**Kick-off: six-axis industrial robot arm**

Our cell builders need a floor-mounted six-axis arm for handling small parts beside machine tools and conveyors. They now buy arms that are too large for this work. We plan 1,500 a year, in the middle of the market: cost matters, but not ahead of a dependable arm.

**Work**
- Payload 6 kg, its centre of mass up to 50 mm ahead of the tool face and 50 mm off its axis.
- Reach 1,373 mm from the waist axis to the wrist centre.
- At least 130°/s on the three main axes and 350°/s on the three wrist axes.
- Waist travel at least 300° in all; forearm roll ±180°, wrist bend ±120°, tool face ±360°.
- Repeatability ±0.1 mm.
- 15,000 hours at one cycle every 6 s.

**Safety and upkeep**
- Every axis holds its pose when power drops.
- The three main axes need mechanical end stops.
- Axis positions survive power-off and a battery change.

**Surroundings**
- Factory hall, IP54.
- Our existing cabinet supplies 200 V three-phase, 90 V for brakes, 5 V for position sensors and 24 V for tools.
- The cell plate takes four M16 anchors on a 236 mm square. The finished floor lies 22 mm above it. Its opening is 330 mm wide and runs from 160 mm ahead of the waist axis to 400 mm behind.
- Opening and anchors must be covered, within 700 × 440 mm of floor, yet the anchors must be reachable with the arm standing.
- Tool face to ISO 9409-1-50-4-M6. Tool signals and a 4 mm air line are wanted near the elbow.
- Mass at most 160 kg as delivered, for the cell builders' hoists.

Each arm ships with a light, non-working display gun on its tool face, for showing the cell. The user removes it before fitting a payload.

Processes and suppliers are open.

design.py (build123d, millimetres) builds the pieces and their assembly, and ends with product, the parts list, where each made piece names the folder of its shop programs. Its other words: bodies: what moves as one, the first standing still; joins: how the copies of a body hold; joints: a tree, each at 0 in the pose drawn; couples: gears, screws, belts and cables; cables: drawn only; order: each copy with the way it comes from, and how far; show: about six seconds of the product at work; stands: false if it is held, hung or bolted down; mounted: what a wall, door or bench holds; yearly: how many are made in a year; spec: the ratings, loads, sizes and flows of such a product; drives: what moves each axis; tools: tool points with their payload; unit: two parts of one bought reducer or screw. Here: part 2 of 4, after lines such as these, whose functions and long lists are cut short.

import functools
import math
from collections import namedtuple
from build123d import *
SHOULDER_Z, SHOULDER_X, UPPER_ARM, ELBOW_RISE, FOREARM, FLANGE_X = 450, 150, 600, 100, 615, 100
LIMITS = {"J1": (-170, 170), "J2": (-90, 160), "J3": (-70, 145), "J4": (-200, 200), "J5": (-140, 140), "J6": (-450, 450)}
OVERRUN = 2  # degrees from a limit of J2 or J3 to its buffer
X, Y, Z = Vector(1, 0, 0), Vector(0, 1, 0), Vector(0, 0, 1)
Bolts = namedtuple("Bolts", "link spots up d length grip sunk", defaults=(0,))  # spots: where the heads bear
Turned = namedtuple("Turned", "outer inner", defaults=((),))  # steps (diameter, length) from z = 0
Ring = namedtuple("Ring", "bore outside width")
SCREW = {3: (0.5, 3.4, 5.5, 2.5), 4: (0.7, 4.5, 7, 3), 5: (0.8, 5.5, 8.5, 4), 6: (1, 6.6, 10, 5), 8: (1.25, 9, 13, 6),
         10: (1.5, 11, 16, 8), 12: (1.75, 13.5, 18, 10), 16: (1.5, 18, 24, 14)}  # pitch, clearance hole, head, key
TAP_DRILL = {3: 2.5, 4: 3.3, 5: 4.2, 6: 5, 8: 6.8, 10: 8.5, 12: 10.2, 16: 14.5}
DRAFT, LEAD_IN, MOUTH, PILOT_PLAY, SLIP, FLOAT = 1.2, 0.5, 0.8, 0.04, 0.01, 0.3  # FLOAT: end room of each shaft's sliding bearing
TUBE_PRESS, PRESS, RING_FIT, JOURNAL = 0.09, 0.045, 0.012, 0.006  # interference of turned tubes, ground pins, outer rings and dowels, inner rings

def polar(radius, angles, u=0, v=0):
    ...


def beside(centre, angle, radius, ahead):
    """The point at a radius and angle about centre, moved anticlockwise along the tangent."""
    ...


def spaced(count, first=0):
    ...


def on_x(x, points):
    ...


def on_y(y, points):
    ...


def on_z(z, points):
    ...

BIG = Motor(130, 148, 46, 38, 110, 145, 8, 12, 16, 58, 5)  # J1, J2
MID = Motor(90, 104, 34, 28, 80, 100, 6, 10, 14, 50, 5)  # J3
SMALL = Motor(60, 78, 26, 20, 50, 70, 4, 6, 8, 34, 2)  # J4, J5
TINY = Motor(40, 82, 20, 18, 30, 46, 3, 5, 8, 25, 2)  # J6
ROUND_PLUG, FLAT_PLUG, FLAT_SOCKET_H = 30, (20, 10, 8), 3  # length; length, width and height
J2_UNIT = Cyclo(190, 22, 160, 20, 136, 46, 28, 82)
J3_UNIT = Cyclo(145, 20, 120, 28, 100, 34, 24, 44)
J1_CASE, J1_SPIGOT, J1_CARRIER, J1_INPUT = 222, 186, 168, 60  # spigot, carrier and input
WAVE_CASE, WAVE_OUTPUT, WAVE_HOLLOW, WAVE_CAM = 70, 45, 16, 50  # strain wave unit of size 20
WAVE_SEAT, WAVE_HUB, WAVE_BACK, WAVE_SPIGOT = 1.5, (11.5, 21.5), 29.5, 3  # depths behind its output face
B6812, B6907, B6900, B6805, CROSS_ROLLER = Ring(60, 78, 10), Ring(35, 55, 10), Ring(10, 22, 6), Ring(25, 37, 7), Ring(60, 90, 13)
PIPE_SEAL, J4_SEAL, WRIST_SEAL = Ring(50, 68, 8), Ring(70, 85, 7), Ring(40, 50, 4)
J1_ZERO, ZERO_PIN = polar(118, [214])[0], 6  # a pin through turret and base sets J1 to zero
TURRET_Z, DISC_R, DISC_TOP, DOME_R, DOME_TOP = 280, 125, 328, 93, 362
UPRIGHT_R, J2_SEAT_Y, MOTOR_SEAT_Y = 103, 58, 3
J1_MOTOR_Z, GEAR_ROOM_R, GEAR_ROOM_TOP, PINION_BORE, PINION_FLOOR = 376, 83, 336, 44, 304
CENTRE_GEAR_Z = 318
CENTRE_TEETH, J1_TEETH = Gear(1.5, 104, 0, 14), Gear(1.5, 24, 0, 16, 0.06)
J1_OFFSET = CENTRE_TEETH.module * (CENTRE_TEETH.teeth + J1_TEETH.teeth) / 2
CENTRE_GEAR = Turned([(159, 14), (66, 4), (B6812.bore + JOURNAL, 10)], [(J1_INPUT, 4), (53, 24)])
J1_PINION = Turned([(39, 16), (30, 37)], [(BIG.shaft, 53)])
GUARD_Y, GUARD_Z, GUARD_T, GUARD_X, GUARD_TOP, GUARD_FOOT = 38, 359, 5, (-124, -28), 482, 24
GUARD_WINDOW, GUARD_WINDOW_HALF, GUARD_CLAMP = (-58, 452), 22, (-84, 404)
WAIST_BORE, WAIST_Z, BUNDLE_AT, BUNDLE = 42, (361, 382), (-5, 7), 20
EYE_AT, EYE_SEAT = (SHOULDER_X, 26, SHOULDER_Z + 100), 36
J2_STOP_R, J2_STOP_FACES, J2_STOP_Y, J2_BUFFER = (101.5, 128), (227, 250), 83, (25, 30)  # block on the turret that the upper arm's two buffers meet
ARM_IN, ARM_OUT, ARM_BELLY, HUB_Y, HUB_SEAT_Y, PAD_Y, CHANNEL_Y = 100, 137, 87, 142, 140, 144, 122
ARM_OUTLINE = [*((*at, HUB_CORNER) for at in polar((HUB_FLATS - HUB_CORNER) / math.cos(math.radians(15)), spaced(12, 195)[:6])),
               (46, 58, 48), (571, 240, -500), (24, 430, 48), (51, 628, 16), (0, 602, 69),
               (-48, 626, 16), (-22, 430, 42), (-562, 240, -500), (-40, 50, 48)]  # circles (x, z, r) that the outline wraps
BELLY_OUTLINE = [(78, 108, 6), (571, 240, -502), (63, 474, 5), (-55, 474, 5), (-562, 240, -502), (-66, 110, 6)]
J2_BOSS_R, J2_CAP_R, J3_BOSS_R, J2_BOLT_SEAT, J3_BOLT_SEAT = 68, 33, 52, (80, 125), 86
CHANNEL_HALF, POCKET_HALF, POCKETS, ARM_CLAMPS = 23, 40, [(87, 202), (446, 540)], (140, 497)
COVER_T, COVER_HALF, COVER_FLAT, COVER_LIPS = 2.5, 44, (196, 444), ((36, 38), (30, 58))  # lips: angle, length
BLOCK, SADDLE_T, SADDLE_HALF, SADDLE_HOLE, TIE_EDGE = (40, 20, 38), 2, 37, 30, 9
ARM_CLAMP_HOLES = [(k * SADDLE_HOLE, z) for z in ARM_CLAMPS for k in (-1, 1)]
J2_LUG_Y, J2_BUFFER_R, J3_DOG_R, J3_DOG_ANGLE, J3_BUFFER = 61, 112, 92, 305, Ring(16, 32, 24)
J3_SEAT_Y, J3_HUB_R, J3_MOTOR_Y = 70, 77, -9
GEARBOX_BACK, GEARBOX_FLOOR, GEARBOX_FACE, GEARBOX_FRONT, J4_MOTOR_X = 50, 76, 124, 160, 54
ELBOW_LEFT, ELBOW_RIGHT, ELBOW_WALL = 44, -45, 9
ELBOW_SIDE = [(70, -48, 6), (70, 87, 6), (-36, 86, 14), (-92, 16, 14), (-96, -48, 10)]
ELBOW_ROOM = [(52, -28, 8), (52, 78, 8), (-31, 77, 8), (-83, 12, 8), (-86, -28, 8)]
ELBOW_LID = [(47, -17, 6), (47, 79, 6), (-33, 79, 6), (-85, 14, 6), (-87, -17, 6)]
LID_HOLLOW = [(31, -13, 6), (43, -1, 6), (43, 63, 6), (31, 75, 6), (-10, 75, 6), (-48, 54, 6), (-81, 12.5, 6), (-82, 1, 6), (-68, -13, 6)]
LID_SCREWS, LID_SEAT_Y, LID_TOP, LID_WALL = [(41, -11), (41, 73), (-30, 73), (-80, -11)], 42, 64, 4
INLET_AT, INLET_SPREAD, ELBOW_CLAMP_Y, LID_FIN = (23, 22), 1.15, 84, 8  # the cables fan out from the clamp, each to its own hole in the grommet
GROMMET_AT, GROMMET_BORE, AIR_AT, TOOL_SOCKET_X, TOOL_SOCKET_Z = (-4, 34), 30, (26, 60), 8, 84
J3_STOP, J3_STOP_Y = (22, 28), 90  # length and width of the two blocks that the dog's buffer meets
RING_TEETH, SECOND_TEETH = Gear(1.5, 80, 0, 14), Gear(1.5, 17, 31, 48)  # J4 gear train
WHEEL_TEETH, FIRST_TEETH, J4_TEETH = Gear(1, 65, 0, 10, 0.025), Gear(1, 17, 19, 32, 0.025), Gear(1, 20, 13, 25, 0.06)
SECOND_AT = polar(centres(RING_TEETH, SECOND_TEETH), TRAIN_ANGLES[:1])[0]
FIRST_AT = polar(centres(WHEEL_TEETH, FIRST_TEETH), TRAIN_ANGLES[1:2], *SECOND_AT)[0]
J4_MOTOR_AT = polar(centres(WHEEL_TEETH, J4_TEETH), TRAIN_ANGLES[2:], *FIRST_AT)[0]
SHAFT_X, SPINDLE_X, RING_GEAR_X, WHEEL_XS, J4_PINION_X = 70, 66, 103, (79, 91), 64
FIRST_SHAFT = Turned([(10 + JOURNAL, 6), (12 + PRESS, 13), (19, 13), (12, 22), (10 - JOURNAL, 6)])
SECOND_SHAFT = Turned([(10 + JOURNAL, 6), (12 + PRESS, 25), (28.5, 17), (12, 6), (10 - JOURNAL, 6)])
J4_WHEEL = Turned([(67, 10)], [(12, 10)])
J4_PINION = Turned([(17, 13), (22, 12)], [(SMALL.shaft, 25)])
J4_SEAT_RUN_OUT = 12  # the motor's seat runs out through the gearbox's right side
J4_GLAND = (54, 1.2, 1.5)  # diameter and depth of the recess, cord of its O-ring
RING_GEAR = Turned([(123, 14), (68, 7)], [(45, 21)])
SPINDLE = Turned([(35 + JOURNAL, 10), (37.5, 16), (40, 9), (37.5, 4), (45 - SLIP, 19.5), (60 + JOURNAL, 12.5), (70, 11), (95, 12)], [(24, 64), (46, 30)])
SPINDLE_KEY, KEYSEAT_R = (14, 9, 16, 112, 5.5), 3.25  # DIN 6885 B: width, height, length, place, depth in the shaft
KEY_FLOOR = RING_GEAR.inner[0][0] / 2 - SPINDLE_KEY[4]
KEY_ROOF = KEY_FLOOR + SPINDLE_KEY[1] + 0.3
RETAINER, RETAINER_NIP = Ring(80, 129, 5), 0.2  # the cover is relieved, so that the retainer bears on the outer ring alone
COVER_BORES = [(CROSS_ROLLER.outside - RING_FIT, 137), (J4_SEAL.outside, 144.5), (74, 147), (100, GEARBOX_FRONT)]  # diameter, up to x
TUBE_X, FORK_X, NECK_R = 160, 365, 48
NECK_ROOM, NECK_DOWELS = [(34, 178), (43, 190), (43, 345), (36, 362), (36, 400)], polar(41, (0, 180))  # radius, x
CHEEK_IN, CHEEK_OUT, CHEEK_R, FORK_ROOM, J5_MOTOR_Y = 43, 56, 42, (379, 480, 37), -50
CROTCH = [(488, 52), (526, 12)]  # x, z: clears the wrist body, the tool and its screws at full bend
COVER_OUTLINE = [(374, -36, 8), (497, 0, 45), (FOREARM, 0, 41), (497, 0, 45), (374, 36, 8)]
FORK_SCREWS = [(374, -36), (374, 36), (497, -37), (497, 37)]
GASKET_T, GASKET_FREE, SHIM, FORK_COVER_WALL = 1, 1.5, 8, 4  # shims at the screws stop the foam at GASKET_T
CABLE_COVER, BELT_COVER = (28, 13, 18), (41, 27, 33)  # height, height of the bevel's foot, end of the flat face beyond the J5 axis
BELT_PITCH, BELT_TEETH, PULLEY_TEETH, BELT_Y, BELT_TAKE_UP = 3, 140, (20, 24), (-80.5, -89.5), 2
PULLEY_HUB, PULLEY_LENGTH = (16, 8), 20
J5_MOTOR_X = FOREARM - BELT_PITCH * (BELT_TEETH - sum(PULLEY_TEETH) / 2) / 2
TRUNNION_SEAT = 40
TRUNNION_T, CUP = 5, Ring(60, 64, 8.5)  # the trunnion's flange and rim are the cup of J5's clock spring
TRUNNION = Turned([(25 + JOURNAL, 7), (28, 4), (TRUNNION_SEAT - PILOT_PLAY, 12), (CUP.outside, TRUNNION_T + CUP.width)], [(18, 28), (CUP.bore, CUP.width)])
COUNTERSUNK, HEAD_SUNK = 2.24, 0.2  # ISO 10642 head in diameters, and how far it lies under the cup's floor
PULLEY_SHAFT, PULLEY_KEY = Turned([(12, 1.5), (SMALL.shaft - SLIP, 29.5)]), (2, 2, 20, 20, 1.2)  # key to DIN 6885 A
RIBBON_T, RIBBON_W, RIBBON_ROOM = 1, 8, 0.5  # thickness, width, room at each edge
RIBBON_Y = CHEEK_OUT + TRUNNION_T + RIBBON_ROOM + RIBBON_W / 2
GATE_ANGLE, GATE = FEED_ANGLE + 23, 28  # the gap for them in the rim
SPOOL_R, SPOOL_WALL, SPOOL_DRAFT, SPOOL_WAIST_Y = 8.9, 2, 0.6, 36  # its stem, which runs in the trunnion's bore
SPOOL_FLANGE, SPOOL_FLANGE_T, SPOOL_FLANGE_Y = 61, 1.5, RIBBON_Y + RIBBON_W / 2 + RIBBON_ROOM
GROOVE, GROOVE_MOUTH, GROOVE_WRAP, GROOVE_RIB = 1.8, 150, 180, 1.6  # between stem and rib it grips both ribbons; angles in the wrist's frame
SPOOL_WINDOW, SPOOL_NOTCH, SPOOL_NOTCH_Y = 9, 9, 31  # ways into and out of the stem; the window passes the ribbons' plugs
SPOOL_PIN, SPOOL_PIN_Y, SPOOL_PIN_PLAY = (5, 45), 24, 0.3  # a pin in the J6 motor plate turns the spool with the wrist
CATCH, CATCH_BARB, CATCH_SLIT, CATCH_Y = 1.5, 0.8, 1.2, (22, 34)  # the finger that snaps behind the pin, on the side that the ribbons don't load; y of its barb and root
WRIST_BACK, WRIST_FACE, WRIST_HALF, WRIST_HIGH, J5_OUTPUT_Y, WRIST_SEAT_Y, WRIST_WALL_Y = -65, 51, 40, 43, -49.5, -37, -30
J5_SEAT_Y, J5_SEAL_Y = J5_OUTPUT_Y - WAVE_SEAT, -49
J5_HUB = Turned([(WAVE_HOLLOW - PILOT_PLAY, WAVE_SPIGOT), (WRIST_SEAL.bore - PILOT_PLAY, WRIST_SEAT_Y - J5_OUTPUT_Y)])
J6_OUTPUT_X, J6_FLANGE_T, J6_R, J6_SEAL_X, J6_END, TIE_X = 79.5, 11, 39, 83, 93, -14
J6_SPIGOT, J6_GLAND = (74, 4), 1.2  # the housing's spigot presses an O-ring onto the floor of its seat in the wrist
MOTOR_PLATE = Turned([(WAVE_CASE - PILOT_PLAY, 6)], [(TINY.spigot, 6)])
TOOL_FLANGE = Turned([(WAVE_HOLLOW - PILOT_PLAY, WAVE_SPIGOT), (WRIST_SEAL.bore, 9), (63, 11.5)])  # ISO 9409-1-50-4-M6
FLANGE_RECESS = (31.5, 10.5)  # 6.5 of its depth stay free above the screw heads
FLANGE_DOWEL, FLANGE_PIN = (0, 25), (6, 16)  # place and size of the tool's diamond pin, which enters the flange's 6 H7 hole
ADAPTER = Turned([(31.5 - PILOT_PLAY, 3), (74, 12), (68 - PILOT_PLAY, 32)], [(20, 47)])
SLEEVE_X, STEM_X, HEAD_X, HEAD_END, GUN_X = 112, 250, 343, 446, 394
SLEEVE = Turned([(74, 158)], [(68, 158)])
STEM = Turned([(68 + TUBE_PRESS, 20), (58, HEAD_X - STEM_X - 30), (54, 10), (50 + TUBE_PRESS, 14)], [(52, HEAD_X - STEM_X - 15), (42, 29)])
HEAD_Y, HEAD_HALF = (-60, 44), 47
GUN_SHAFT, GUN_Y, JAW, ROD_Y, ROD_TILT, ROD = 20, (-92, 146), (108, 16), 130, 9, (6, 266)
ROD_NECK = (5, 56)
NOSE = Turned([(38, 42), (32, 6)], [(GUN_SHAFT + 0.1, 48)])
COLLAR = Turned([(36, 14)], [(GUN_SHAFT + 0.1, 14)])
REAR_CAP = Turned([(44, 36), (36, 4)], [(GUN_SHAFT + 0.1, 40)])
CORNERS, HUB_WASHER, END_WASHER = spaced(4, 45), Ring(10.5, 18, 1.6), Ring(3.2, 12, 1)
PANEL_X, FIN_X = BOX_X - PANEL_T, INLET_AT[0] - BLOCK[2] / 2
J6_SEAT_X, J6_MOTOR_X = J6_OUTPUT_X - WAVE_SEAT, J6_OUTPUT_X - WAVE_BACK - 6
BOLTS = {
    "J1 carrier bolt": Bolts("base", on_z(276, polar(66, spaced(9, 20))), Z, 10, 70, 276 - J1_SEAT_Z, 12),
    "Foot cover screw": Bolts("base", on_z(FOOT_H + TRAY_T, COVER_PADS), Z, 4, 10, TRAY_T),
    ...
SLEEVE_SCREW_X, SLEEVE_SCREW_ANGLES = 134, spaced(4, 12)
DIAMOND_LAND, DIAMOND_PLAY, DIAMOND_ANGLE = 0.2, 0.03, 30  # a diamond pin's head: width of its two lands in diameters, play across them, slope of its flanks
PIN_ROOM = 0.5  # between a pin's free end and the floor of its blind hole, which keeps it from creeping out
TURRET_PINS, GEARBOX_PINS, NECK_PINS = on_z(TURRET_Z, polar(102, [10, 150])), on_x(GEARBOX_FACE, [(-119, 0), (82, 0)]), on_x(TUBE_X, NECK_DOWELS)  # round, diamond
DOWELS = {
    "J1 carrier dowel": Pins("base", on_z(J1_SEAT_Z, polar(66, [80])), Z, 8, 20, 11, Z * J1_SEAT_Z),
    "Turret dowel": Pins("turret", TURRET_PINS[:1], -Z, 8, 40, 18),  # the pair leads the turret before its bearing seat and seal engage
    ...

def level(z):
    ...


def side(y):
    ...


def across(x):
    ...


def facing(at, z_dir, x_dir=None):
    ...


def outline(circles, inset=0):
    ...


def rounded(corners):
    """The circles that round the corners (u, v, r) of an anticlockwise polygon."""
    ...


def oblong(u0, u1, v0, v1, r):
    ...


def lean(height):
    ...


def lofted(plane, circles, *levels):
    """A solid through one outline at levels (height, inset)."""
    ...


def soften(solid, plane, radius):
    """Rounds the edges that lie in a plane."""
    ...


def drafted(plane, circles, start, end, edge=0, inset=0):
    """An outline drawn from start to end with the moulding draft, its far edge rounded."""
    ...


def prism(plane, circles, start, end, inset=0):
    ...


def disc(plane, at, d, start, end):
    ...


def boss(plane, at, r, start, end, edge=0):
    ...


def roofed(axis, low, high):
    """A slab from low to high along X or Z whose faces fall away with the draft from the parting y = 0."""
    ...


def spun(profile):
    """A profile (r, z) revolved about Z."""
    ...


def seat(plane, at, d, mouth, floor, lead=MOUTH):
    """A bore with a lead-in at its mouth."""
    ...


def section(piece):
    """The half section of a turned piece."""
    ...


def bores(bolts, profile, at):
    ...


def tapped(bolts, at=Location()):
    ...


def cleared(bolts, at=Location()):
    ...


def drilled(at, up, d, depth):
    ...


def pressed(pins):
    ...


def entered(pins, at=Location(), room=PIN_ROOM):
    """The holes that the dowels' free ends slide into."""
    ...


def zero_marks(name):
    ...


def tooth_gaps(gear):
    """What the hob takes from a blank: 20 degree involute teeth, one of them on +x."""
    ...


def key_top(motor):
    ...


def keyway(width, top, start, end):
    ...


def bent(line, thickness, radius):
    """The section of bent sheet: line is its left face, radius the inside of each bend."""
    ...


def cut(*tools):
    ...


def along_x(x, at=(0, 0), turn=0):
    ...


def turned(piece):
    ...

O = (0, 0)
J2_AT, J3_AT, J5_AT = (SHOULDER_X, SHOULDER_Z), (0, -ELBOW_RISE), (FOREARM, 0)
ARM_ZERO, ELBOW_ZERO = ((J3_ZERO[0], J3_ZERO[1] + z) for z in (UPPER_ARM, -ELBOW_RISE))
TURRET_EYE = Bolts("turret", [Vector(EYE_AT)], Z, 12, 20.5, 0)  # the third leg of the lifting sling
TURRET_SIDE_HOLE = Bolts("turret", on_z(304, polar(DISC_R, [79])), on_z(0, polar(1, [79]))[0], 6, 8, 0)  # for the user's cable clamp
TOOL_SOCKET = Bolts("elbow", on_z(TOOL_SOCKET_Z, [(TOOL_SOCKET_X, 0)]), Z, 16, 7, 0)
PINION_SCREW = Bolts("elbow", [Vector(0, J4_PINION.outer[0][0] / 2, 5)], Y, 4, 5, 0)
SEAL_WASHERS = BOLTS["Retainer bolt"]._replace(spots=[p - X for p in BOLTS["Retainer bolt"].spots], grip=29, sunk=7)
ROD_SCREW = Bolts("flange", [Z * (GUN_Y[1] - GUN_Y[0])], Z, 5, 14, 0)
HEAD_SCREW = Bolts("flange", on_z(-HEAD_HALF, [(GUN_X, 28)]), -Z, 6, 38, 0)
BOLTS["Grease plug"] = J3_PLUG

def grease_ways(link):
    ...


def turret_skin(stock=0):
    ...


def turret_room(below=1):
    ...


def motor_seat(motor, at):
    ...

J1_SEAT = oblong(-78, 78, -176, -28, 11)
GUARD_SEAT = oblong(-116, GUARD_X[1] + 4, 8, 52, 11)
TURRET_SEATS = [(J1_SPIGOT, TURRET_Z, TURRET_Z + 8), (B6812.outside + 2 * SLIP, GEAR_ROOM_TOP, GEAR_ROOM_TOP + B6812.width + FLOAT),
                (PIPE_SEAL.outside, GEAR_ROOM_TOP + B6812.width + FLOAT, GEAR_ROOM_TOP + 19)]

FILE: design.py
def make_turret():
    with BuildPart() as turret:
        add(turret_skin())
        split(bisect_by=level(TURRET_Z), keep=Keep.TOP)
        cut(prism(level, J1_SEAT, J1_MOTOR_Z, J1_MOTOR_Z + 7))
        cut(turret_room())
        cut([seat(level, O, *sizes) for sizes in TURRET_SEATS], disc(level, O, 54, TURRET_Z, WAIST_Z[0]), disc(level, O, WAIST_BORE, TURRET_Z, WAIST_Z[1] + 1))
        cut(seat(level, (0, -J1_OFFSET), BIG.spigot, J1_MOTOR_Z, J1_MOTOR_Z - 6), disc(level, (0, -J1_OFFSET), PINION_BORE, PINION_FLOOR, J1_MOTOR_Z))
        cut(prism(level, GUARD_SEAT, GUARD_Z, WAIST_Z[1]), prism(side, motor_seat(BIG, J2_AT), 0, MOTOR_SEAT_Y))
        cut(seat(side, J2_AT, BIG.spigot, MOTOR_SEAT_Y, J2_SEAT_Y), seat(side, J2_AT, J2_UNIT.spigot, J2_SEAT_Y, J2_SEAT_Y - J2_UNIT.depth - 1), grease_ways("turret"))
        cut(cleared(BOLTS["J1 case bolt"]), *(tapped(BOLTS[name]) for name in ("J1 motor bolt", "J2 motor bolt", "J2 case bolt", "Guard screw")))
        cut(disc(level, EYE_AT[:2], EYE_SEAT, EYE_AT[2], EYE_AT[2] + 5), tapped(TURRET_EYE), tapped(TURRET_SIDE_HOLE))
        cut(*(pressed(DOWELS[name]) for name in ("Turret dowel", "Turret diamond pin", "Stop dog")), disc(level, J1_ZERO, ZERO_PIN, TURRET_Z, DISC_TOP), zero_marks("Turret"))
    return turret.part


def make_centre_gear():
    with BuildPart() as gear:
        revolve(section(CENTRE_GEAR), Axis.Z)
        cut(tooth_gaps(CENTRE_TEETH), cleared(BOLTS["Centre gear screw"], Pos(0, 0, CENTRE_GEAR_Z)))
    return gear.part


def make_j1_pinion():
    with BuildPart() as pinion:
        revolve(section(J1_PINION), Axis.Z)
        cut(tooth_gaps(J1_TEETH), keyway(BIG.key, key_top(BIG) + 0.3, 0, 53))
    return pinion.part


GUARD_OUTLINE = [(GUARD_X[1], GUARD_Z - 10, 4), (GUARD_X[1], GUARD_TOP, 8), (GUARD_X[0] + 34, GUARD_TOP, 8), (GUARD_X[0], 424, 8), (GUARD_X[0], GUARD_Z - 10, 4)]


def window(at, half, r=8):
    return oblong(at[0] - half, at[0] + half, at[1] - half, at[1] + half, r)


def make_cable_guard():
    with BuildPart() as guard:
        line = [(GUARD_Y - GUARD_FOOT, GUARD_Z + GUARD_T), (GUARD_Y, GUARD_Z + GUARD_T), (GUARD_Y, GUARD_TOP)]
        extrude(across(GUARD_X[0]) * bent(line, GUARD_T, GUARD_T), GUARD_X[1] - GUARD_X[0], dir=X)
        add(prism(side, rounded(GUARD_OUTLINE), 0, 50), mode=Mode.INTERSECT)
        cut(prism(side, window(GUARD_WINDOW, GUARD_WINDOW_HALF), 0, 50), cleared(BOLTS["Guard screw"]), tapped(BOLTS["Guard clamp screw"]))
    return guard.part


def top_hat(foot, half, high):
    return [(foot, 0), (half, 0), (half, high), (-half, high), (-half, 0), (-foot, 0)]


def make_clamp_saddle():
    with BuildPart() as saddle:
        extrude(Plane.XZ * bent(top_hat(SADDLE_HALF, BLOCK[0] / 2, BLOCK[2]), SADDLE_T, 2), BLOCK[1] / 2, both=True)
        with GridLocations(2 * SADDLE_HOLE, 0, 2, 1):
            Hole(SCREW[5][1] / 2)
    return saddle.part


# ---------------------------------------------------------------- upper arm
J3_HUB = (0, UPPER_ARM)
GREASE_ROOMS, CORE_HOLES, CORE_HOLE = [(O, 38, 130), (J3_HUB, 20, 128)], [(0, z) for z in (190, 285, 380)], 28


def buffer_stud(angle, way):
    """The tapped hole square to one drafted end of the lug."""
    y = J2_LUG_Y + J2_BUFFER[0] / 2
    spot = beside(O, angle, J2_BUFFER_R, way * (J2_BUFFER[1] + lean(ARM_IN - y)))
    return Bolts("upper arm", on_y(y, [spot]), -on_y(lean(1), polar(way, [angle + 90]))[0].normalized(), 8, 10, 0)


BUFFER_ENDS = [(face + limit + way * OVERRUN, way) for face, limit, way in zip(J2_STOP_FACES, LIMITS["J2"], (-1, 1))]
BUFFER_STUDS = [buffer_stud(*end) for end in BUFFER_ENDS]


def j2_lug():
    """The lug whose two buffers meet the turret's block squarely."""
    (rear_in, front_in), (rear_out, front_out) = ([beside(O, angle, r, way * J2_BUFFER[1]) for angle, way in BUFFER_ENDS] for r in J2_STOP_R)
    return rounded([(*front_in, 3), (*front_out, 3), (-8, 134, 60), (*rear_out, 3), (*rear_in, 3), (-6, 105, 60)])


def arm_skin():
    ramp = [(ARM_IN + 1, 90), (ARM_IN + 1, 482), (ARM_BELLY - 1, 412), (ARM_BELLY - 1, 90)]
    with BuildPart() as skin:
        add(drafted(side, ARM_OUTLINE, ARM_IN, ARM_OUT, 13))
        add(drafted(side, BELLY_OUTLINE, ARM_IN, ARM_BELLY, 3) & Solid.extrude(across(-100) * Face(Wire.make_polygon(ramp)), X * 200))
        add([boss(side, O, J2_BOSS_R, ARM_OUT - 6, HUB_Y, 3), boss(side, J3_HUB, J3_BOSS_R, ARM_OUT - 6, HUB_Y, 3)])
        fillet(skin.edges(Select.NEW), 2)
        add(boss(side, O, J2_CAP_R, ARM_OUT, HUB_Y + 5, 2.5))
        fillet(skin.edges(Select.NEW), 2)
        add(drafted(side, oblong(-COVER_HALF, COVER_HALF, POCKETS[0][1] + 3, POCKETS[1][0] - 3, 6), ARM_OUT - 6, PAD_Y))
        fillet(skin.edges(Select.NEW), 2)
        add(drafted(side, j2_lug(), ARM_IN, J2_LUG_Y))
        cut([drafted(side, oblong(-POCKET_HALF - 1, POCKET_HALF + 1, *span, 8), PAD_Y + 1, CHANNEL_Y, 3) for span in POCKETS])
        cut(drafted(side, oblong(-CHANNEL_HALF, CHANNEL_HALF, POCKETS[0][1] - 20, POCKETS[1][0] + 20, 8), PAD_Y + 1, CHANNEL_Y))
    return skin.part


def grease_rooms():
    return [boss(side, at, r, ARM_IN - 1, top, 5) for at, r, top in GREASE_ROOMS]


def arm_room():
    """The inside of the closed box: under the cable channel, and up on both sides of it."""
    floor, roof, top = ARM_BELLY + 7, CHANNEL_Y - 7, ARM_OUT - 8
    with BuildPart() as room:
        add(soften(soften(prism(side, oblong(-53, 60, 154, 412, 14), floor, roof), side(floor), 6), side(roof), 3))
        add([soften(prism(side, oblong(*span, 236, 402, 8), roof - 6, top), side(top), 5) for span in ((-53, -CHANNEL_HALF - 7), (CHANNEL_HALF + 7, 60))])
        add([disc(side, at, CORE_HOLE, ARM_BELLY, floor) for at in CORE_HOLES])
    return room.part


def make_upper_arm():
    with BuildPart() as arm:
        add(arm_skin())
        cut(arm_room(), grease_rooms())
        cut(seat(side, O, J2_UNIT.carrier, ARM_IN, J2_SEAT_Y + J2_UNIT.face), seat(side, J3_HUB, J3_UNIT.carrier, ARM_IN, J3_SEAT_Y + J3_UNIT.face))
        cut(disc(side, O, J2_BOLT_SEAT[1], HUB_SEAT_Y, HUB_Y) - disc(side, O, J2_BOLT_SEAT[0], HUB_SEAT_Y, HUB_Y), disc(side, J3_HUB, J3_BOLT_SEAT, HUB_SEAT_Y, HUB_Y))
        cut(*(cleared(BOLTS[name]) for name in ("J2 hub bolt", "J2 pin screw", "J3 hub bolt")))
        cut(*(tapped(BOLTS[name]) for name in ("Harness cover screw", "Arm clamp screw", "Grease plug")), *map(tapped, BUFFER_STUDS))
        cut([drilled(p, Y, TAP_DRILL[5], CHANNEL_Y - ARM_BELLY) for p in on_y(CHANNEL_Y, ARM_CLAMP_HOLES)], zero_marks("Upper arm"))
        cut(*(pressed(DOWELS[name]) for name in ("J2 dowel", "J3 dowel", "J3 stop dog")), disc(side, ARM_ZERO, ZERO_PIN, ARM_IN, ARM_OUT))
    return arm.part


def tie_holes(way, z, lip, half):
    angle, length = lip
    spots = [Vector(0, PAD_Y, z) + Vector(k * half, COVER_T, way * (length - TIE_EDGE)).rotate(Axis.X, -way * angle) for k in (-1, 1)]
    return Bolts("upper arm", spots, Y.rotate(Axis.X, -way * angle), 5, 0, COVER_T)


TIE_HOLES = [tie_holes(*sizes) for sizes in zip((-1, 1), COVER_FLAT, COVER_LIPS, (15, 34))]


def make_harness_cover():
    (low, low_length), (high, high_length) = COVER_LIPS
    line = [*polar(high_length, [90 - high], PAD_Y, COVER_FLAT[1]), (PAD_Y, COVER_FLAT[1]), (PAD_Y, COVER_FLAT[0]), *polar(low_length, [low - 90], PAD_Y, COVER_FLAT[0])]
    with BuildPart() as cover:
        extrude(Plane.YZ * bent(line[::-1], COVER_T, 3), COVER_HALF, both=True)
        cut(cleared(BOLTS["Harness cover screw"]), *map(cleared, TIE_HOLES))
    return cover.part


# ---------------------------------------------------------------- elbow
def gearbox_outline(left=92, shoulder=38, top=47):
    """The J4 gearbox seen from the front: an octagon with a lobe for the gear train."""
    return rounded([(left, -shoulder, 6), (left, shoulder, 6), (top, 88, 6), (0, 89.5, 60), (-74, 87.5, 4), (-79, 73, 4), (-100, 66, 8),
                    (-128, 37, 6), (-128, -52, 8), (-84, -87, 8), (0, -89.5, 60), (top, -88, 6)])


def j3_stops(inward=0):
    """The outlines of the blocks that the dog's buffer meets beyond each limit."""
    near, (length, width) = J3_BUFFER.outside / 2, J3_STOP
    inner, outer = J3_DOG_R - width / 2 - inward, J3_DOG_R + width / 2
    corners = [(inner, near), (outer, near), (outer, near + length), (inner, near + length)]
    return [rounded([(*beside(J3_AT, J3_DOG_ANGLE - limit + way * OVERRUN, r, way * ahead), 4) for r, ahead in corners[::way]]) for limit, way in zip(LIMITS["J3"], (1, -1))]


LID_SEAT, LID_Y = oblong(-108, 49, -20, 100, 11), LID_SEAT_Y + GASKET_T
J4_SEAT = [(u - J4_SEAT_RUN_OUT * (u < J4_MOTOR_AT[0]), v, r) for u, v, r in motor_seat(SMALL, J4_MOTOR_AT)]


def elbow_skin(stock=0):
    rows = [(GEARBOX_BACK - 1, (55, 68, 36)), (108, ()), (GEARBOX_FACE + 8, ())]
    with BuildPart() as skin:
        add(Solid.make_loft([across(x) * outline(gearbox_outline(*row)) for x, row in rows], ruled=True) & roofed(X, GEARBOX_BACK, GEARBOX_FACE + 5))
        add(drafted(side, rounded(ELBOW_SIDE), 0, ELBOW_LEFT, 4))
        add(drafted(side, rounded(ELBOW_SIDE), 0, ELBOW_RIGHT))
        add(drafted(side, [(*J3_AT, J3_HUB_R + 1), (100, -92, 14), (100, -66, 14)], 0, J3_SEAT_Y - 3, 2))
        add(drafted(side, [(*J3_AT, 20), (*ELBOW_ZERO, 10)], 0, J3_SEAT_Y - 4))
        add(drafted(side, oblong(-46, 56, -46 - ELBOW_RISE, 56 - ELBOW_RISE, 10), 0, J3_MOTOR_Y - 3))  # motor pad
        add([drafted(side, pad, 0, J3_SEAT_Y - 4, inset=-1.3) for pad in j3_stops(20)])
        add([drafted(side, block, J3_SEAT_Y - 6, J3_STOP_Y, 2, inset=0.2) for block in j3_stops()])
        add(boss(side, J3_AT, J3_UNIT.outside / 2 + 1.5, J3_SEAT_Y - 5, J3_SEAT_Y + stock))
    return skin.part


def gear_room(beyond=8):
    lobe = [(*FIRST_AT, 37), (*SECOND_AT, 37)]
    with BuildPart() as room:
        add(prism(across, [(0, 0, 69), *lobe], 100, GEARBOX_FACE + beyond))
        add(prism(across, [(0, 0, 60), *lobe], GEARBOX_FLOOR, 100))
        add(disc(across, J4_MOTOR_AT, 30, GEARBOX_FLOOR, GEARBOX_FACE + beyond))
    return room.part


def elbow_room(beyond=1):
    with BuildPart() as room:
        add(prism(side, rounded(ELBOW_ROOM), ELBOW_RIGHT + ELBOW_WALL, ELBOW_LEFT - ELBOW_WALL))
        add(prism(side, rounded(LID_HOLLOW), 0, ELBOW_LEFT + beyond, inset=1.5))
    return room.part


def hub_room():
    return boss(side, J3_AT, J3_UNIT.spigot / 2 - 3, J3_SEAT_Y + 4, 10, 4)


def make_elbow_housing():
    with BuildPart() as housing:
        add(elbow_skin())
        split(bisect_by=across(GEARBOX_FACE), keep=Keep.BOTTOM)
        cut(gear_room(), elbow_room(), hub_room())
        cut(prism(side, motor_seat(MID, J3_AT), J3_MOTOR_Y - 3, J3_MOTOR_Y), prism(across, J4_SEAT, GEARBOX_BACK, J4_MOTOR_X))
        cut(seat(side, J3_AT, MID.spigot, J3_MOTOR_Y, J3_SEAT_Y), seat(side, J3_AT, J3_UNIT.spigot, J3_SEAT_Y, J3_SEAT_Y - J3_UNIT.depth - 1))
        cut(seat(across, O, B6907.outside, GEARBOX_FLOOR, SPINDLE_X - FLOAT), disc(across, O, 46, GEARBOX_BACK, GEARBOX_FLOOR))
        for at in (FIRST_AT, SECOND_AT):
            cut(seat(across, at, B6900.outside, GEARBOX_FLOOR, SHAFT_X), disc(across, at, 18, GEARBOX_FLOOR, SHAFT_X - 1))
        cut(disc(across, J4_MOTOR_AT, SMALL.spigot, J4_MOTOR_X, J4_MOTOR_X + 4), disc(across, J4_MOTOR_AT, 24, J4_MOTOR_X, GEARBOX_FLOOR))
        cut(disc(level, (TOOL_SOCKET_X, 0), 24, TOOL_SOCKET_Z, 90), tapped(TOOL_SOCKET), [drilled(p, X, 5 - RING_FIT, 11) for p in GEARBOX_PINS])
        cut(*(tapped(BOLTS[name]) for name in ("J3 case bolt", "J3 motor bolt", "J4 motor screw", "Gearbox bolt", "Elbow lid screw", "Elbow clamp screw")))
        cut(prism(side, LID_SEAT, LID_SEAT_Y, ELBOW_LEFT), disc(side, GROMMET_AT, GROMMET_BORE, ELBOW_RIGHT, 0), disc(side, AIR_AT, 12, ELBOW_RIGHT, 0))
        cut(drilled(on_y(J3_SEAT_Y - 4, [ELBOW_ZERO])[0], Y, ZERO_PIN, 12))
        cut(grease_ways("elbow"), disc(across, J4_MOTOR_AT, J4_GLAND[0], J4_MOTOR_X, J4_MOTOR_X + J4_GLAND[1]))
    return housing.part


def gearbox_cover_skin(stock=0):
    return drafted(across, gearbox_outline(), GEARBOX_FACE - stock, GEARBOX_FRONT, 2)


def make_gearbox_cover():
    with BuildPart() as cover:
        add(gearbox_cover_skin())
        start = GEARBOX_FACE
        for bore, (d, end) in zip((seat, seat, disc, disc), COVER_BORES):
            cut(bore(across, O, d, start, end))
            start = end
        for at in (FIRST_AT, SECOND_AT):
            cut(seat(across, at, B6900.outside - RING_FIT, GEARBOX_FACE, GEARBOX_FACE + B6900.width + FLOAT), disc(across, at, 18, GEARBOX_FACE, GEARBOX_FACE + 7))
        cut(cleared(BOLTS["Gearbox bolt"]), cleared(SEAL_WASHERS), [drilled(p, -X, 5, 11) for p in GEARBOX_PINS])
        cut(disc(across, O, RETAINER.outside + 2, GEARBOX_FACE, GEARBOX_FACE + RETAINER_NIP), zero_marks("Gearbox cover"))
    return cover.part


RETAINER_AT = along_x(GEARBOX_FACE - RETAINER.width)


def make_bearing_retainer():
    with BuildPart() as ring:
        with BuildSketch():
            Circle(RETAINER.outside / 2)
            Circle(RETAINER.bore / 2, mode=Mode.SUBTRACT)
        extrude(amount=RETAINER.width)
        cut(tapped(BOLTS["Retainer bolt"], RETAINER_AT))
    return ring.part


def geared(blank, teeth, *tools):
    with BuildPart() as gear:
        revolve(section(blank), Axis.Z)
        cut(tooth_gaps(teeth), *tools)
    return gear.part


def make_j4_pinion():
    return geared(J4_PINION, J4_TEETH, keyway(SMALL.key, key_top(SMALL) + 0.2, 0, J4_TEETH.end), tapped(PINION_SCREW))


def make_j4_wheel():
    return geared(J4_WHEEL, WHEEL_TEETH)

def make_j4_first_shaft():
    return geared(FIRST_SHAFT, FIRST_TEETH)


def make_j4_second_shaft():
    return geared(SECOND_SHAFT, SECOND_TEETH)


def make_j4_ring_gear():
    return geared(RING_GEAR, RING_TEETH, keyway(SPINDLE_KEY[0], KEY_ROOF, 0, 21))


KEYSEAT = oblong(-SPINDLE_KEY[0] / 2, SPINDLE_KEY[0] / 2, *(SPINDLE_KEY[3] - SPINDLE_X + k * (SPINDLE_KEY[2] / 2 + KEYSEAT_R) for k in (-1, 1)), KEYSEAT_R)


def make_j4_spindle():
    with BuildPart() as spindle:
        revolve(section(SPINDLE), Axis.Z)
        cut(prism(across, KEYSEAT, KEY_FLOOR, KEY_ROOF))
        cut(cleared(BOLTS["Spindle bolt"], along_x(SPINDLE_X)))
        cut(*(entered(DOWELS[name], along_x(SPINDLE_X)) for name in ("Forearm dowel", "Forearm diamond pin")))
    return spindle.part


FIN_SEAT = oblong(FIN_X, FIN_X + 24, INLET_AT[1] - 52, INLET_AT[1] + 52, 11)


def lid_skin(stock=0):
    fin = oblong(FIN_X - LID_FIN, FIN_X + 2.5, INLET_AT[1] - SADDLE_HALF + 1, INLET_AT[1] + SADDLE_HALF - 1, 2)  # carries the harness clamp
    with BuildPart() as skin:
        add(drafted(side, rounded(ELBOW_LID), LID_Y - stock, LID_TOP, 1.5, inset=-lean(stock)))
        add(drafted(side, fin, LID_TOP, ELBOW_CLAMP_Y + BLOCK[1] / 2))
    return skin.part


def lid_room(below=1):
    return drafted(side, rounded(LID_HOLLOW), LID_Y - below, LID_TOP - LID_WALL, 2, inset=-lean(below))


def make_elbow_lid():
    with BuildPart() as lid:
        add(lid_skin())
        cut(lid_room(), prism(side, FIN_SEAT, LID_TOP, ARM_IN), disc(side, INLET_AT, GROMMET_BORE, LID_Y, LID_TOP))
        cut(cleared(BOLTS["Elbow lid screw"]), tapped(BOLTS["Elbow clamp screw"]))
    return lid.part


def gasket(edge, hollow, shims):
    with BuildPart() as sheet:
        extrude(Face(outline(edge), [outline(hollow)]), GASKET_FREE)
        with Locations(*shims):
            Hole(SHIM / 2)
    return sheet.part


def make_lid_gasket():
    return gasket(rounded(ELBOW_LID), rounded(LID_HOLLOW), LID_SCREWS)


# ---------------------------------------------------------------- forearm
def fork_skin(stock=0):
    back = FORK_X - 2
    profile = lambda rear, waist: [(back + 9, -rear, 8), (492, 0, waist), (*J5_AT, CHEEK_R), (492, 0, waist), (back + 9, rear, 8), (back + 30, 0, 30)]
    rows = [(-CHEEK_OUT - 4, 36, 50), (-38, 37, 60), (10, 37, 58), (CHEEK_OUT + 4, 36, 45)]  # y, height of the corners' centres at the neck, half height at the waist
    wide = CHEEK_OUT + 1.5 + stock
    flanks = [(wide, 0), (wide - lean(70), 70), (lean(70) - wide, 70), (-wide, 0), (lean(70) - wide, -70), (wide - lean(70), -70)]
    (far, high), (near, low) = CROTCH
    gap = [(far - 18, -high - 18), (near, -low), (near + 1, 0), (near, low), (far - 18, high + 18)]
    with BuildPart() as skin:
        add(Solid.make_loft([side(y) * outline(profile(*row)) for y, *row in rows]))
        extrude(across(back - 5) * Face(Wire.make_polygon(flanks)), 320, dir=X, mode=Mode.INTERSECT)
        add(roofed(X, FORK_X - 0.5, 700).rotate(Axis.X, 90), mode=Mode.INTERSECT)
        add(disc(across, O, 2 * NECK_R, TUBE_X - 6, 470) & roofed(X, TUBE_X - 2.6, 700).rotate(Axis.X, 90))
        cut(Solid.make_loft([level(z) * outline(oblong(x, 700, -CHEEK_IN - lean(z), CHEEK_IN + lean(z), 4)) for x, z in gap], ruled=True))
    return skin.part


def fork_room(beyond=4):
    back, front, half = FORK_ROOM
    low, high, *rear = oblong(back, front, -half, half, 16)
    with BuildPart() as room:
        add(prism(side, [low, high, *rear], J5_MOTOR_Y + 2, CHEEK_OUT + beyond))
        add(prism(side, [(front - 20, 16 - half, 15), (front + 24, 0, 12), (front - 20, half - 16, 15)], J5_MOTOR_Y + 2, CHEEK_IN + 3))
        add(spun([(0, TUBE_X - beyond), (NECK_ROOM[0][0], TUBE_X - beyond), *NECK_ROOM, (0, NECK_ROOM[-1][1])]).moved(along_x(0)))
    return room.part


J5_SEAT = [(u + math.copysign(BELT_TAKE_UP, u - J5_MOTOR_X), v, r) for u, v, r in motor_seat(SMALL, (J5_MOTOR_X, 0))]
J5_SLOT = [(J5_MOTOR_X + k * BELT_TAKE_UP, 0, SMALL.spigot / 2 + 0.2) for k in (-1, 1)]  # the motor slides to tension the belt
J5_HOLES, J5_HOLE = polar(SMALL.circle / 2, CORNERS, J5_MOTOR_X), SMALL.bolt + 2 * BELT_TAKE_UP


def make_forearm():
    with BuildPart() as fork:
        add(fork_skin())
        add(Solid.make_box(FOREARM, 2 * CHEEK_OUT, 160, Plane((TUBE_X, -CHEEK_OUT, -80))), mode=Mode.INTERSECT)
        cut(fork_room())
        cut(prism(side, J5_SEAT, J5_MOTOR_Y, 0), prism(side, J5_SLOT, -CHEEK_OUT, 0), [disc(side, at, J5_HOLE, -CHEEK_OUT, 0) for at in J5_HOLES])
        cut(seat(side, J5_AT, WAVE_CASE, -CHEEK_OUT, J5_SEAT_Y), seat(side, J5_AT, WRIST_SEAL.outside, J5_SEAT_Y, J5_SEAL_Y + WRIST_SEAL.width))
        cut(disc(side, J5_AT, WRIST_SEAL.bore + 3, J5_SEAT_Y, 0), seat(side, J5_AT, TRUNNION_SEAT, CHEEK_OUT, 0), zero_marks("Forearm"))
        cut(*(tapped(BOLTS[name]) for name in ("Spindle bolt", "J5 case screw", "Trunnion screw", "Clip screw", "Left cover screw", "Right cover screw")))
        cut([drilled(p, -X, 5 - RING_FIT, 11) for p in NECK_PINS])
    return fork.part


NUT_PLATE, NUT_PLATE_AT = Ring(44, SMALL.square + 2, 5), facing((J5_MOTOR_X, -CHEEK_OUT, 0), -Y, X)


def make_nut_plate():
    with BuildPart() as plate:
        with BuildSketch():
            RectangleRounded(NUT_PLATE.outside, NUT_PLATE.outside, 6)
            Circle(NUT_PLATE.bore / 2, mode=Mode.SUBTRACT)
        extrude(amount=NUT_PLATE.width)
        cut(tapped(BOLTS["J5 motor screw"], NUT_PLATE_AT))
    return plate.part


def cover_hollow():
    """The inside of a fork cover, which passes round the four screw bosses."""
    (rear, low), _, (front, high), _ = FORK_SCREWS
    half = [(376, -18, 6), (rear + 2, low - 1, -10), (395, -34, 6), (474, -35, 6), (front, high - 3, -13), (520, -34.5, 6)]
    return [*half, (*J5_AT, 37.3), *((u, -v, r) for u, v, r in half[::-1])]


def cover_roof(sizes, inset):
    """The bevels along both edges and round the nose."""
    top, bevel, nose = sizes
    eaves, ridge = oblong(350, FOREARM + 43, -47, 47, 30), oblong(350, FOREARM + nose, -31, 31, 14)
    levels = [(-6, eaves), (bevel - inset / 2, eaves), (top - inset, ridge)]
    return Solid.make_loft([level(z) * outline(shape, inset * (1 if shape is eaves else 0.5)) for z, shape in levels], ruled=True)


def fork_cover_skin(sizes, stock=0):
    return drafted(level, COVER_OUTLINE, -stock, sizes[0] + 1) & soften(cover_roof(sizes, 0), level(sizes[0]), 6)


def fork_cover_room(sizes, below=1):
    return drafted(level, cover_hollow(), -below, sizes[0]) & cover_roof(sizes, FORK_COVER_WALL)


SCALLOPS = [oblong(u - (13 if u < 400 else 6), u + 6, *sorted((v - math.copysign(5.5, v), 1.4 * v)), 5.5) for u, v in FORK_SCREWS]


def fork_cover(sizes):
    with BuildPart() as cover:
        add(fork_cover_skin(sizes))
        cut(fork_cover_room(sizes))
        with Locations(*FORK_SCREWS):
            Hole(SCREW[4][1] / 2)
        cut([prism(level, scallop, 5, sizes[0]) for scallop in SCALLOPS])
    return cover.part


def make_cable_cover():
    return fork_cover(CABLE_COVER)


def make_belt_cover():
    return fork_cover(BELT_COVER)


def make_fork_gasket():
    return gasket(COVER_OUTLINE, cover_hollow(), FORK_SCREWS)


TRUNNION_AT = facing((FOREARM, WRIST_HALF - B6805.width, 0), Y, X)
CUP_FLOOR, COUNTERSINK = TRUNNION.inner[0][1], COUNTERSUNK * BOLTS["Trunnion screw"].d + 2 * HEAD_SUNK
GATE_OUTLINE = [(*beside(O, -GATE_ANGLE, u, v), r) for u, v, r in oblong(CUP.bore / 2 - 10, CUP.outside / 2 + 4, -GATE / 2, GATE / 2, 5.5)]


def make_trunnion():
    bolts = BOLTS["Trunnion screw"]
    with BuildPart() as trunnion:
        revolve(section(TRUNNION), Axis.Z)
        cut(cleared(bolts, TRUNNION_AT), bores(bolts, [(0, HEAD_SUNK), (COUNTERSINK / 2, HEAD_SUNK), (0, HEAD_SUNK - COUNTERSINK / 2)], TRUNNION_AT))
        cut(prism(level, GATE_OUTLINE, CUP_FLOOR, CUP_FLOOR + CUP.width))
    return trunnion.part


PULLEY_Y = J5_OUTPUT_Y - WAVE_HUB[1]
PULLEY_SHAFT_AT = facing((FOREARM, PULLEY_Y - PULLEY_LENGTH - PULLEY_SHAFT.outer[0][1], 0), Y, X)
PULLEY_KEYSEAT = [(0, PULLEY_KEY[3] + k * (PULLEY_KEY[2] - PULLEY_KEY[0]) / 2, PULLEY_KEY[0] / 2) for k in (-1, 1)]
PULLEY_KEY_FLOOR = SMALL.shaft / 2 - PULLEY_KEY[4]


def make_pulley_shaft():
    with BuildPart() as shaft:
        revolve(section(PULLEY_SHAFT), Axis.Z)
        cut(prism(across, PULLEY_KEYSEAT, PULLEY_KEY_FLOOR, SMALL.shaft), tapped(BOLTS["Pulley shaft screw"], PULLEY_SHAFT_AT))
    return shaft.part


J5_HUB_AT = facing((0, J5_OUTPUT_Y - WAVE_SPIGOT, 0), Y, X)


def make_j5_hub():
    with BuildPart() as hub:
        revolve(section(J5_HUB), Axis.Z)
        cut(cleared(BOLTS["J5 output screw"], J5_HUB_AT))
    return hub.part


# ---------------------------------------------------------------- wrist
WRIST_SECTION = oblong(-WRIST_HALF - 0.5, WRIST_HALF + 0.5, -WRIST_HIGH, WRIST_HIGH, 8)
J6_SPIGOT_X = WRIST_FACE - J6_SPIGOT[1]


def wrist_skin(stock=0):
    return drafted(across, WRIST_SECTION, WRIST_FACE + stock, WRIST_BACK, 4)


def wrist_room(beyond=1):
    return soften(prism(across, oblong(-28, 28, -34, 34, 22), WRIST_BACK + 7, WRIST_FACE + beyond), across(WRIST_BACK + 7), 5)


def make_wrist_body():
    with BuildPart() as body:
        add(wrist_skin())
        cut(wrist_room())
        cut(seat(side, O, WRIST_SEAL.bore, -WRIST_HALF, WRIST_SEAT_Y), disc(side, O, 32, WRIST_WALL_Y, 45), seat(side, O, B6805.outside, WRIST_HALF, WRIST_HALF - B6805.width - FLOAT))
        cut(cleared(BOLTS["J5 output screw"]), tapped(BOLTS["J6 housing screw"]), pressed(DOWELS["J6 dowel"]), zero_marks("Wrist body"))
        cut(seat(across, O, J6_SPIGOT[0], WRIST_FACE, J6_SPIGOT_X - J6_GLAND), disc(across, O, WAVE_CASE + 0.6, WRIST_FACE, J6_MOTOR_X - 4))
    return body.part


J6_BORES = [(WAVE_CASE, J6_SEAT_X), (WAVE_OUTPUT + 1, J6_SEAL_X), (WRIST_SEAL.outside, 88), (64, J6_END)]  # diameter, up to x


def make_j6_housing():
    with BuildPart() as housing:
        add(prism(across, WRIST_SECTION, WRIST_FACE, WRIST_FACE + J6_FLANGE_T))
        add([disc(across, O, 2 * J6_R, WRIST_FACE, J6_END), disc(across, O, J6_SPIGOT[0] - PILOT_PLAY, J6_SPIGOT_X, WRIST_FACE)])
        (pilot, floor), (relief, relief_end), (seal, seal_end), (recess, _) = J6_BORES
        cut(seat(across, O, pilot, J6_SPIGOT_X, floor), disc(across, O, relief, floor, relief_end), seat(across, O, seal, seal_end, relief_end), disc(across, O, recess, seal_end, J6_END))
        cut(cleared(BOLTS["J6 housing screw"]), tapped(BOLTS["J6 case screw"]), entered(DOWELS["J6 dowel"], room=2), zero_marks("J6 housing"))
    return housing.part


def make_j6_motor_plate():
    with BuildPart() as plate:
        revolve(section(MOTOR_PLATE), Axis.Z)
        cut(cleared(BOLTS["J6 case screw"], along_x(J6_MOTOR_X)), tapped(BOLTS["J6 motor screw"], along_x(J6_MOTOR_X)))
        with Locations((SPOOL_PIN_Y, 0)):
            Hole((SPOOL_PIN[0] - RING_FIT) / 2)
    return plate.part


SPOOL_FOOT, SPOOL_TOP = TINY.square / 2, SPOOL_FLANGE_Y + SPOOL_FLANGE_T  # it stands on the side of the J6 motor


def spool_lean(start, end):
    return (end - start) * math.tan(math.radians(SPOOL_DRAFT))


def spool_bore(end):
    """The stem's bore, which widens from its waist to either end."""
    waist = SPOOL_R - SPOOL_WALL - spool_lean(SPOOL_WAIST_Y, SPOOL_FLANGE_Y)
    return Solid.make_cone(waist, waist + abs(spool_lean(SPOOL_WAIST_Y, end)), abs(end - SPOOL_WAIST_Y), Plane(Y * SPOOL_WAIST_Y, z_dir=Y * (end - SPOOL_WAIST_Y)))


def spool_window():
    shape, sill = oblong(-SPOOL_WINDOW / 2, SPOOL_WINDOW / 2, -SPOOL_R - 2, 0, 1.5), RIBBON_Y - RIBBON_W / 2
    return soften(lofted(side, shape, (sill, 0), (SPOOL_TOP, -0.6)), side(sill), 1)


def make_cable_spool():
    under, rim, foot = SPOOL_FLANGE_Y, SPOOL_FLANGE / 2, SPOOL_R - spool_lean(SPOOL_FOOT, SPOOL_FLANGE_Y)
    jaw, (barb, root), half = (SPOOL_PIN[0] + SPOOL_PIN_PLAY) / 2, CATCH_Y, SPOOL_NOTCH / 2
    with BuildPart() as spool:
        with BuildSketch():
            Polygon((0, SPOOL_FOOT), (foot - LEAD_IN, SPOOL_FOOT), (foot, SPOOL_FOOT + MOUTH), (SPOOL_R, under), (rim, under), (rim - spool_lean(0, 0.8), under + 0.8),
                    (rim - 1.3, SPOOL_TOP), (0, SPOOL_TOP), align=None)
        revolve(axis=Axis.Y)
        with BuildSketch(side(under)):
            SlotArc(Edge.make_circle(SPOOL_R + GROOVE + GROOVE_RIB / 2, start_angle=GROOVE_MOUTH - GROOVE_WRAP, end_angle=GROOVE_MOUTH), GROOVE_RIB)
        extrude(amount=RIBBON_ROOM + RIBBON_W, taper=SPOOL_DRAFT)
        fillet([edge for face in spool.faces().filter_by(Axis.Y) for wire in face.inner_wires() for edge in wire.edges()], GROOVE_RIB / 2)
        cut(spool_bore(SPOOL_FOOT), spool_bore(SPOOL_TOP), spool_window())
        with BuildSketch(Plane.YZ) as notch:  # the leads' way out
            Polygon((SPOOL_FOOT, -half - 0.2), (SPOOL_NOTCH_Y, -half), (SPOOL_NOTCH_Y, half), (SPOOL_FOOT, half + 0.2), align=None)
            fillet(notch.vertices().group_by(Axis.X)[-1], 2)
        extrude(amount=-SPOOL_R, mode=Mode.SUBTRACT)
        with BuildSketch(Plane.YZ) as fork:  # the pin's fork and catch
            Polygon((SPOOL_FOOT, -jaw - MOUTH), (SPOOL_FOOT + MOUTH, -jaw), (root, -jaw), (root, jaw), (barb + CATCH_BARB, jaw), (barb, jaw - CATCH_BARB),
                    (SPOOL_FOOT, jaw + LEAD_IN), align=None)
            fillet(fork.vertices().group_by(Axis.X)[-1], 1)
            with Locations((SPOOL_FOOT, jaw + CATCH + CATCH_SLIT / 2)):
                SlotOverall(2 * (root - SPOOL_FOOT), CATCH_SLIT)
        extrude(amount=SPOOL_R, mode=Mode.SUBTRACT)
    return spool.part


TOOL_FLANGE_AT, ADAPTER_AT = along_x(J6_OUTPUT_X - WAVE_SPIGOT), along_x(FLANGE_X - 3)
FLANGE_FACE = sum(length for _, length in TOOL_FLANGE.outer)
FLANGE_PIN_HOLE, ADAPTER_PIN_HOLE = (FLANGE_PIN[0], FLANGE_PIN[1] / 2 + PIN_ROOM), (FLANGE_PIN[0] - RING_FIT, FLANGE_PIN[1] / 2 + 1)  # diameter, depth


def make_tool_flange():
    with BuildPart() as flange:
        revolve(section(TOOL_FLANGE), Axis.Z)
        cut(cleared(BOLTS["J6 output screw"], TOOL_FLANGE_AT), tapped(BOLTS["Adapter bolt"]._replace(length=45), TOOL_FLANGE_AT), zero_marks("Tool flange"))
        cut(seat(level, O, FLANGE_RECESS[0], FLANGE_FACE, FLANGE_FACE - FLANGE_RECESS[1], LEAD_IN), drilled((*FLANGE_DOWEL, FLANGE_FACE), Z, *FLANGE_PIN_HOLE))
    return flange.part


# ---------------------------------------------------------------- tool
SLEEVE_SCREWS = [Bolts("flange", on_x(SLEEVE_SCREW_X, polar(37, [a])), on_x(0, polar(1, [a]))[0], 4, 10, 3) for a in SLEEVE_SCREW_ANGLES]


def make_tool_adapter():
    with BuildPart() as adapter:
        revolve(section(ADAPTER), Axis.Z)
        cut(cleared(BOLTS["Adapter bolt"], ADAPTER_AT), drilled((*FLANGE_DOWEL, 3), -Z, *ADAPTER_PIN_HOLE), *(tapped(b, ADAPTER_AT) for b in SLEEVE_SCREWS))
    return adapter.part


def make_tool_tube():
    with BuildPart() as tube:
        revolve(section(SLEEVE), Axis.Z)
        cut(*(cleared(b._replace(grip=5), along_x(SLEEVE_X)) for b in SLEEVE_SCREWS))
    return tube.part


def make_tool_stem():
    return turned(STEM)


def gun_head_skin():
    profile = lambda end: rounded([(end - 4, HEAD_Y[0], 34), (end + 3, 0, 90), (end - 3, HEAD_Y[1] + 2, 12), (HEAD_X - 2, HEAD_Y[1] + 2, 12), (HEAD_X - 2, HEAD_Y[0] + 10, 12)])
    with BuildPart() as skin:
        for way in (-1, 1):
            add(drafted(level, profile(HEAD_END - 12), 0, way * HEAD_HALF, 9))
            for k in (1, 2, 3):  # ribs across the crown
                add(drafted(level, profile(HEAD_END - 12 + 5 * k), 0, way * (HEAD_HALF - 12 * k), 3, inset=k + 0.5))
    return skin.part


def gun_head_room(beyond=4):
    with BuildPart() as room:
        half, shape = HEAD_HALF - 5, rounded([(HEAD_END - 22, HEAD_Y[0] + 7, 28), (HEAD_END - 20, HEAD_Y[1] - 4, 8), (HEAD_X + 4, HEAD_Y[1] - 4, 8), (HEAD_X + 4, HEAD_Y[0] + 16, 8)])
        add(soften(soften(prism(level, shape, -half, half), level(half), 6), level(-half), 6))
        cut(disc(across, O, 60, HEAD_X, HEAD_X + 14), disc(side, (GUN_X, 0), 54, HEAD_Y[0], HEAD_Y[0] + 14), prism(level, oblong(GUN_X - 15, GUN_X + 15, 21, 60, 6), -50, 50))
        add(disc(across, O, 44, HEAD_X - beyond, HEAD_X + 30))
    return room.part


def make_gun_head():
    with BuildPart() as head:
        add(gun_head_skin())
        cut(gun_head_room())
        cut(disc(across, O, 60, HEAD_X - 5, HEAD_X), disc(across, O, 50, HEAD_X, HEAD_X + 15))
        cut(disc(side, (GUN_X, 0), 46, HEAD_Y[0] - 5, HEAD_Y[0] + 8), disc(side, (GUN_X, 0), 38, HEAD_Y[1], HEAD_Y[1] + 5), disc(side, (GUN_X, 0), GUN_SHAFT + 0.25, *HEAD_Y))
        cut(tapped(HEAD_SCREW))
    return head.part


def make_gun_shaft():
    length, jaw = GUN_Y[1] - GUN_Y[0], JAW[0] - GUN_Y[0]
    with BuildPart() as shaft:
        with BuildSketch():
            Circle(GUN_SHAFT / 2)
        extrude(amount=length)
        cut([Solid.make_box(5, 30, length, Plane((x, -15, jaw))) for x in (JAW[1] / 2, -JAW[1] / 2 - 5)])
        cut(disc(across, (0, ROD_Y - GUN_Y[0]), ROD_NECK[0] + 0.1, -12, 12), tapped(ROD_SCREW))
    return shaft.part


def set_screw_hole(piece):
    return Bolts("flange", [Vector(piece.outer[0][0] / 2, 0, 7)], X, 5, piece.outer[0][0] / 2 - GUN_SHAFT / 2, 0)


def collared(piece):
    with BuildPart() as collar:
        revolve(section(piece), Axis.Z)
        cut(tapped(set_screw_hole(piece)))
    return collar.part


def make_gun_nose():
    return collared(NOSE)


def make_gun_collar():
    return collared(COLLAR)


def make_gun_cap():
    return collared(REAR_CAP)


def make_gun_rod():
    with BuildPart() as rod:
        with BuildSketch():
            Circle(ROD[0] / 2)
        extrude(amount=ROD[1])
        with BuildSketch():
            Circle(ROD[0] / 2)
            Circle(ROD_NECK[0] / 2, mode=Mode.SUBTRACT)
        extrude(amount=ROD_NECK[1], mode=Mode.SUBTRACT)
    return rod.part


# ---------------------------------------------------------------- bought parts, modelled simply
def barrel(*steps):
    """A round part from steps (diameter, from z, to z); a negative diameter is a bore."""
    with BuildPart() as part:
        for d, start, end in steps:
            add(disc(level, O, abs(d), start, end), mode=Mode.ADD if d > 0 else Mode.SUBTRACT)
    return part.part


def hexagon(flats, start, end, sides=6):
    return Solid.extrude(Face(Wire.make_polygon(on_z(start, polar(flats / 2 / math.cos(math.pi / sides), spaced(sides, 180 / sides))))), Z * (end - start))


@functools.cache
def make_cap_screw(d, length):
    head, key = SCREW[d][2:]
    with BuildPart() as screw:
        add(spun([(0, -length), (d / 2 - 0.4, -length), (d / 2, 0.4 - length), (d / 2, 0), (head / 2, 0), (head / 2, 0.9 * d), (head / 2 - 0.09 * d, d), (0, d)]))
        cut(hexagon(key, 0.45 * d, d))
    return screw.part


def make_button_screw():
    with BuildPart() as screw:
        add(spun([(0, -10), (2, -10), (2, 0), (3.8, 0), (3.8, 0.35), (3.4, 0.9), (1.6, 2.2), (0, 2.2)]))
        cut(hexagon(2.5, 0.8, 2.2))
    return screw.part


def make_countersunk_screw(d, length):
    head = COUNTERSUNK * d / 2
    with BuildPart() as screw:
        add(spun([(0, -length), (d / 2 - 0.4, -length), (d / 2, 0.4 - length), (d / 2, d / 2 - head), (head, 0), (0, 0)]))
        cut(hexagon(2.5, -1.8, 0))
    return screw.part


def make_set_screw(d, length):
    with BuildPart() as screw:
        add(spun([(0, -length), (d / 2 - 0.6, -length), (d / 2, 0.6 - length), (d / 2, 0), (0, 0)]))
        cut(hexagon(d / 2, -d / 2, 0))
    return screw.part


def make_diamond_pin(d, length, deep):
    """A round shank, and a head that bears only on two lands at +y and -y."""
    land = d * DIAMOND_LAND
    tip = math.sqrt((d - DIAMOND_PLAY) ** 2 - land ** 2) / 2 + land / 2 / math.tan(math.radians(DIAMOND_ANGLE))
    waist = tip * math.tan(math.radians(DIAMOND_ANGLE))
    with BuildPart() as pin:
        revolve(section(Turned([(d, deep), (d - 1, 1), (d - DIAMOND_PLAY, length - deep - 1)])), Axis.Z)
        with BuildSketch(level(deep)):
            Circle(d)
            Polygon((waist, 0), (0, tip), (-waist, 0), (0, -tip), mode=Mode.SUBTRACT)
        extrude(amount=length - deep, mode=Mode.SUBTRACT)
    return pin.part


def race(ring):
    return ring.bore + 0.32 * (ring.outside - ring.bore)


def make_inner_ring(ring):
    return barrel((race(ring), 0, ring.width), (-ring.bore, 0, ring.width))


def make_outer_ring(ring):
    return barrel((ring.outside, 0, ring.width), (-race(ring) - 0.1, 0, ring.width))


def make_lip_seal(ring):
    lip, rim, w = ring.bore / 2, ring.outside / 2 + 0.1, ring.width
    with BuildPart() as seal:
        add(spun([(rim, 0), (rim, w), (lip + 0.5, w), (lip - 0.2, 1.5), (lip + 0.5, 0.5), (lip + 1.7, 0.5), (lip + 1.7, w - 1.5), (rim - 1.5, w - 1.5), (rim - 1.5, 0)]))
    return seal.part


O_RINGS = {"J1": (J1_SPIGOT - 4, 2.5), "J2": (J2_UNIT.spigot - 4, 2.5), "J3": (J3_UNIT.spigot - 4, 2.5), "J1 carrier": (J1_CARRIER - 4, 2.5), "J2 carrier": (J2_UNIT.seal, 2.5),
           "J3 carrier": (J3_UNIT.seal, 2.5), "Main motor": (BIG.spigot - 4, 2.5), "Elbow motor": (MID.spigot - 4, 2.5), "Wrist motor": (SMALL.spigot, J4_GLAND[2]),
           "J6": (J6_SPIGOT[0] - 3, 1.5)}  # bore, cord


def make_o_ring(name):
    bore, cord = O_RINGS[name]
    with BuildPart() as ring:
        Torus((bore + cord) / 2, cord / 2)
    return ring.part


def o_ring_groove(spigot, z):
    return disc(level, O, spigot + 1, z - 1.6, z + 1.6) - disc(level, O, spigot - 4, z - 2, z + 2)


def motor_body(motor, start, end, inset=0):
    """A square with its corners cut back for the mounting screws."""
    half, corner = motor.square / 2 - inset, (motor.circle / 2 - SCREW[motor.bolt][2] / 2 - 1 - inset) * math.sqrt(2)
    points = [Vector(half, k * (corner - half), start).rotate(Axis.Z, a) for a in spaced(4) for k in (-1, 1)]
    return Solid.extrude(Face(Wire.make_polygon(points)), Z * (end - start))


def socket_at(motor, socket):
    return facing(socket.side * motor.square / 2 + Z * socket.z, socket.side, socket.outlet)


def flat_insert():
    return prism(level, centred(14, 6, 1), 0, FLAT_SOCKET_H + 4)
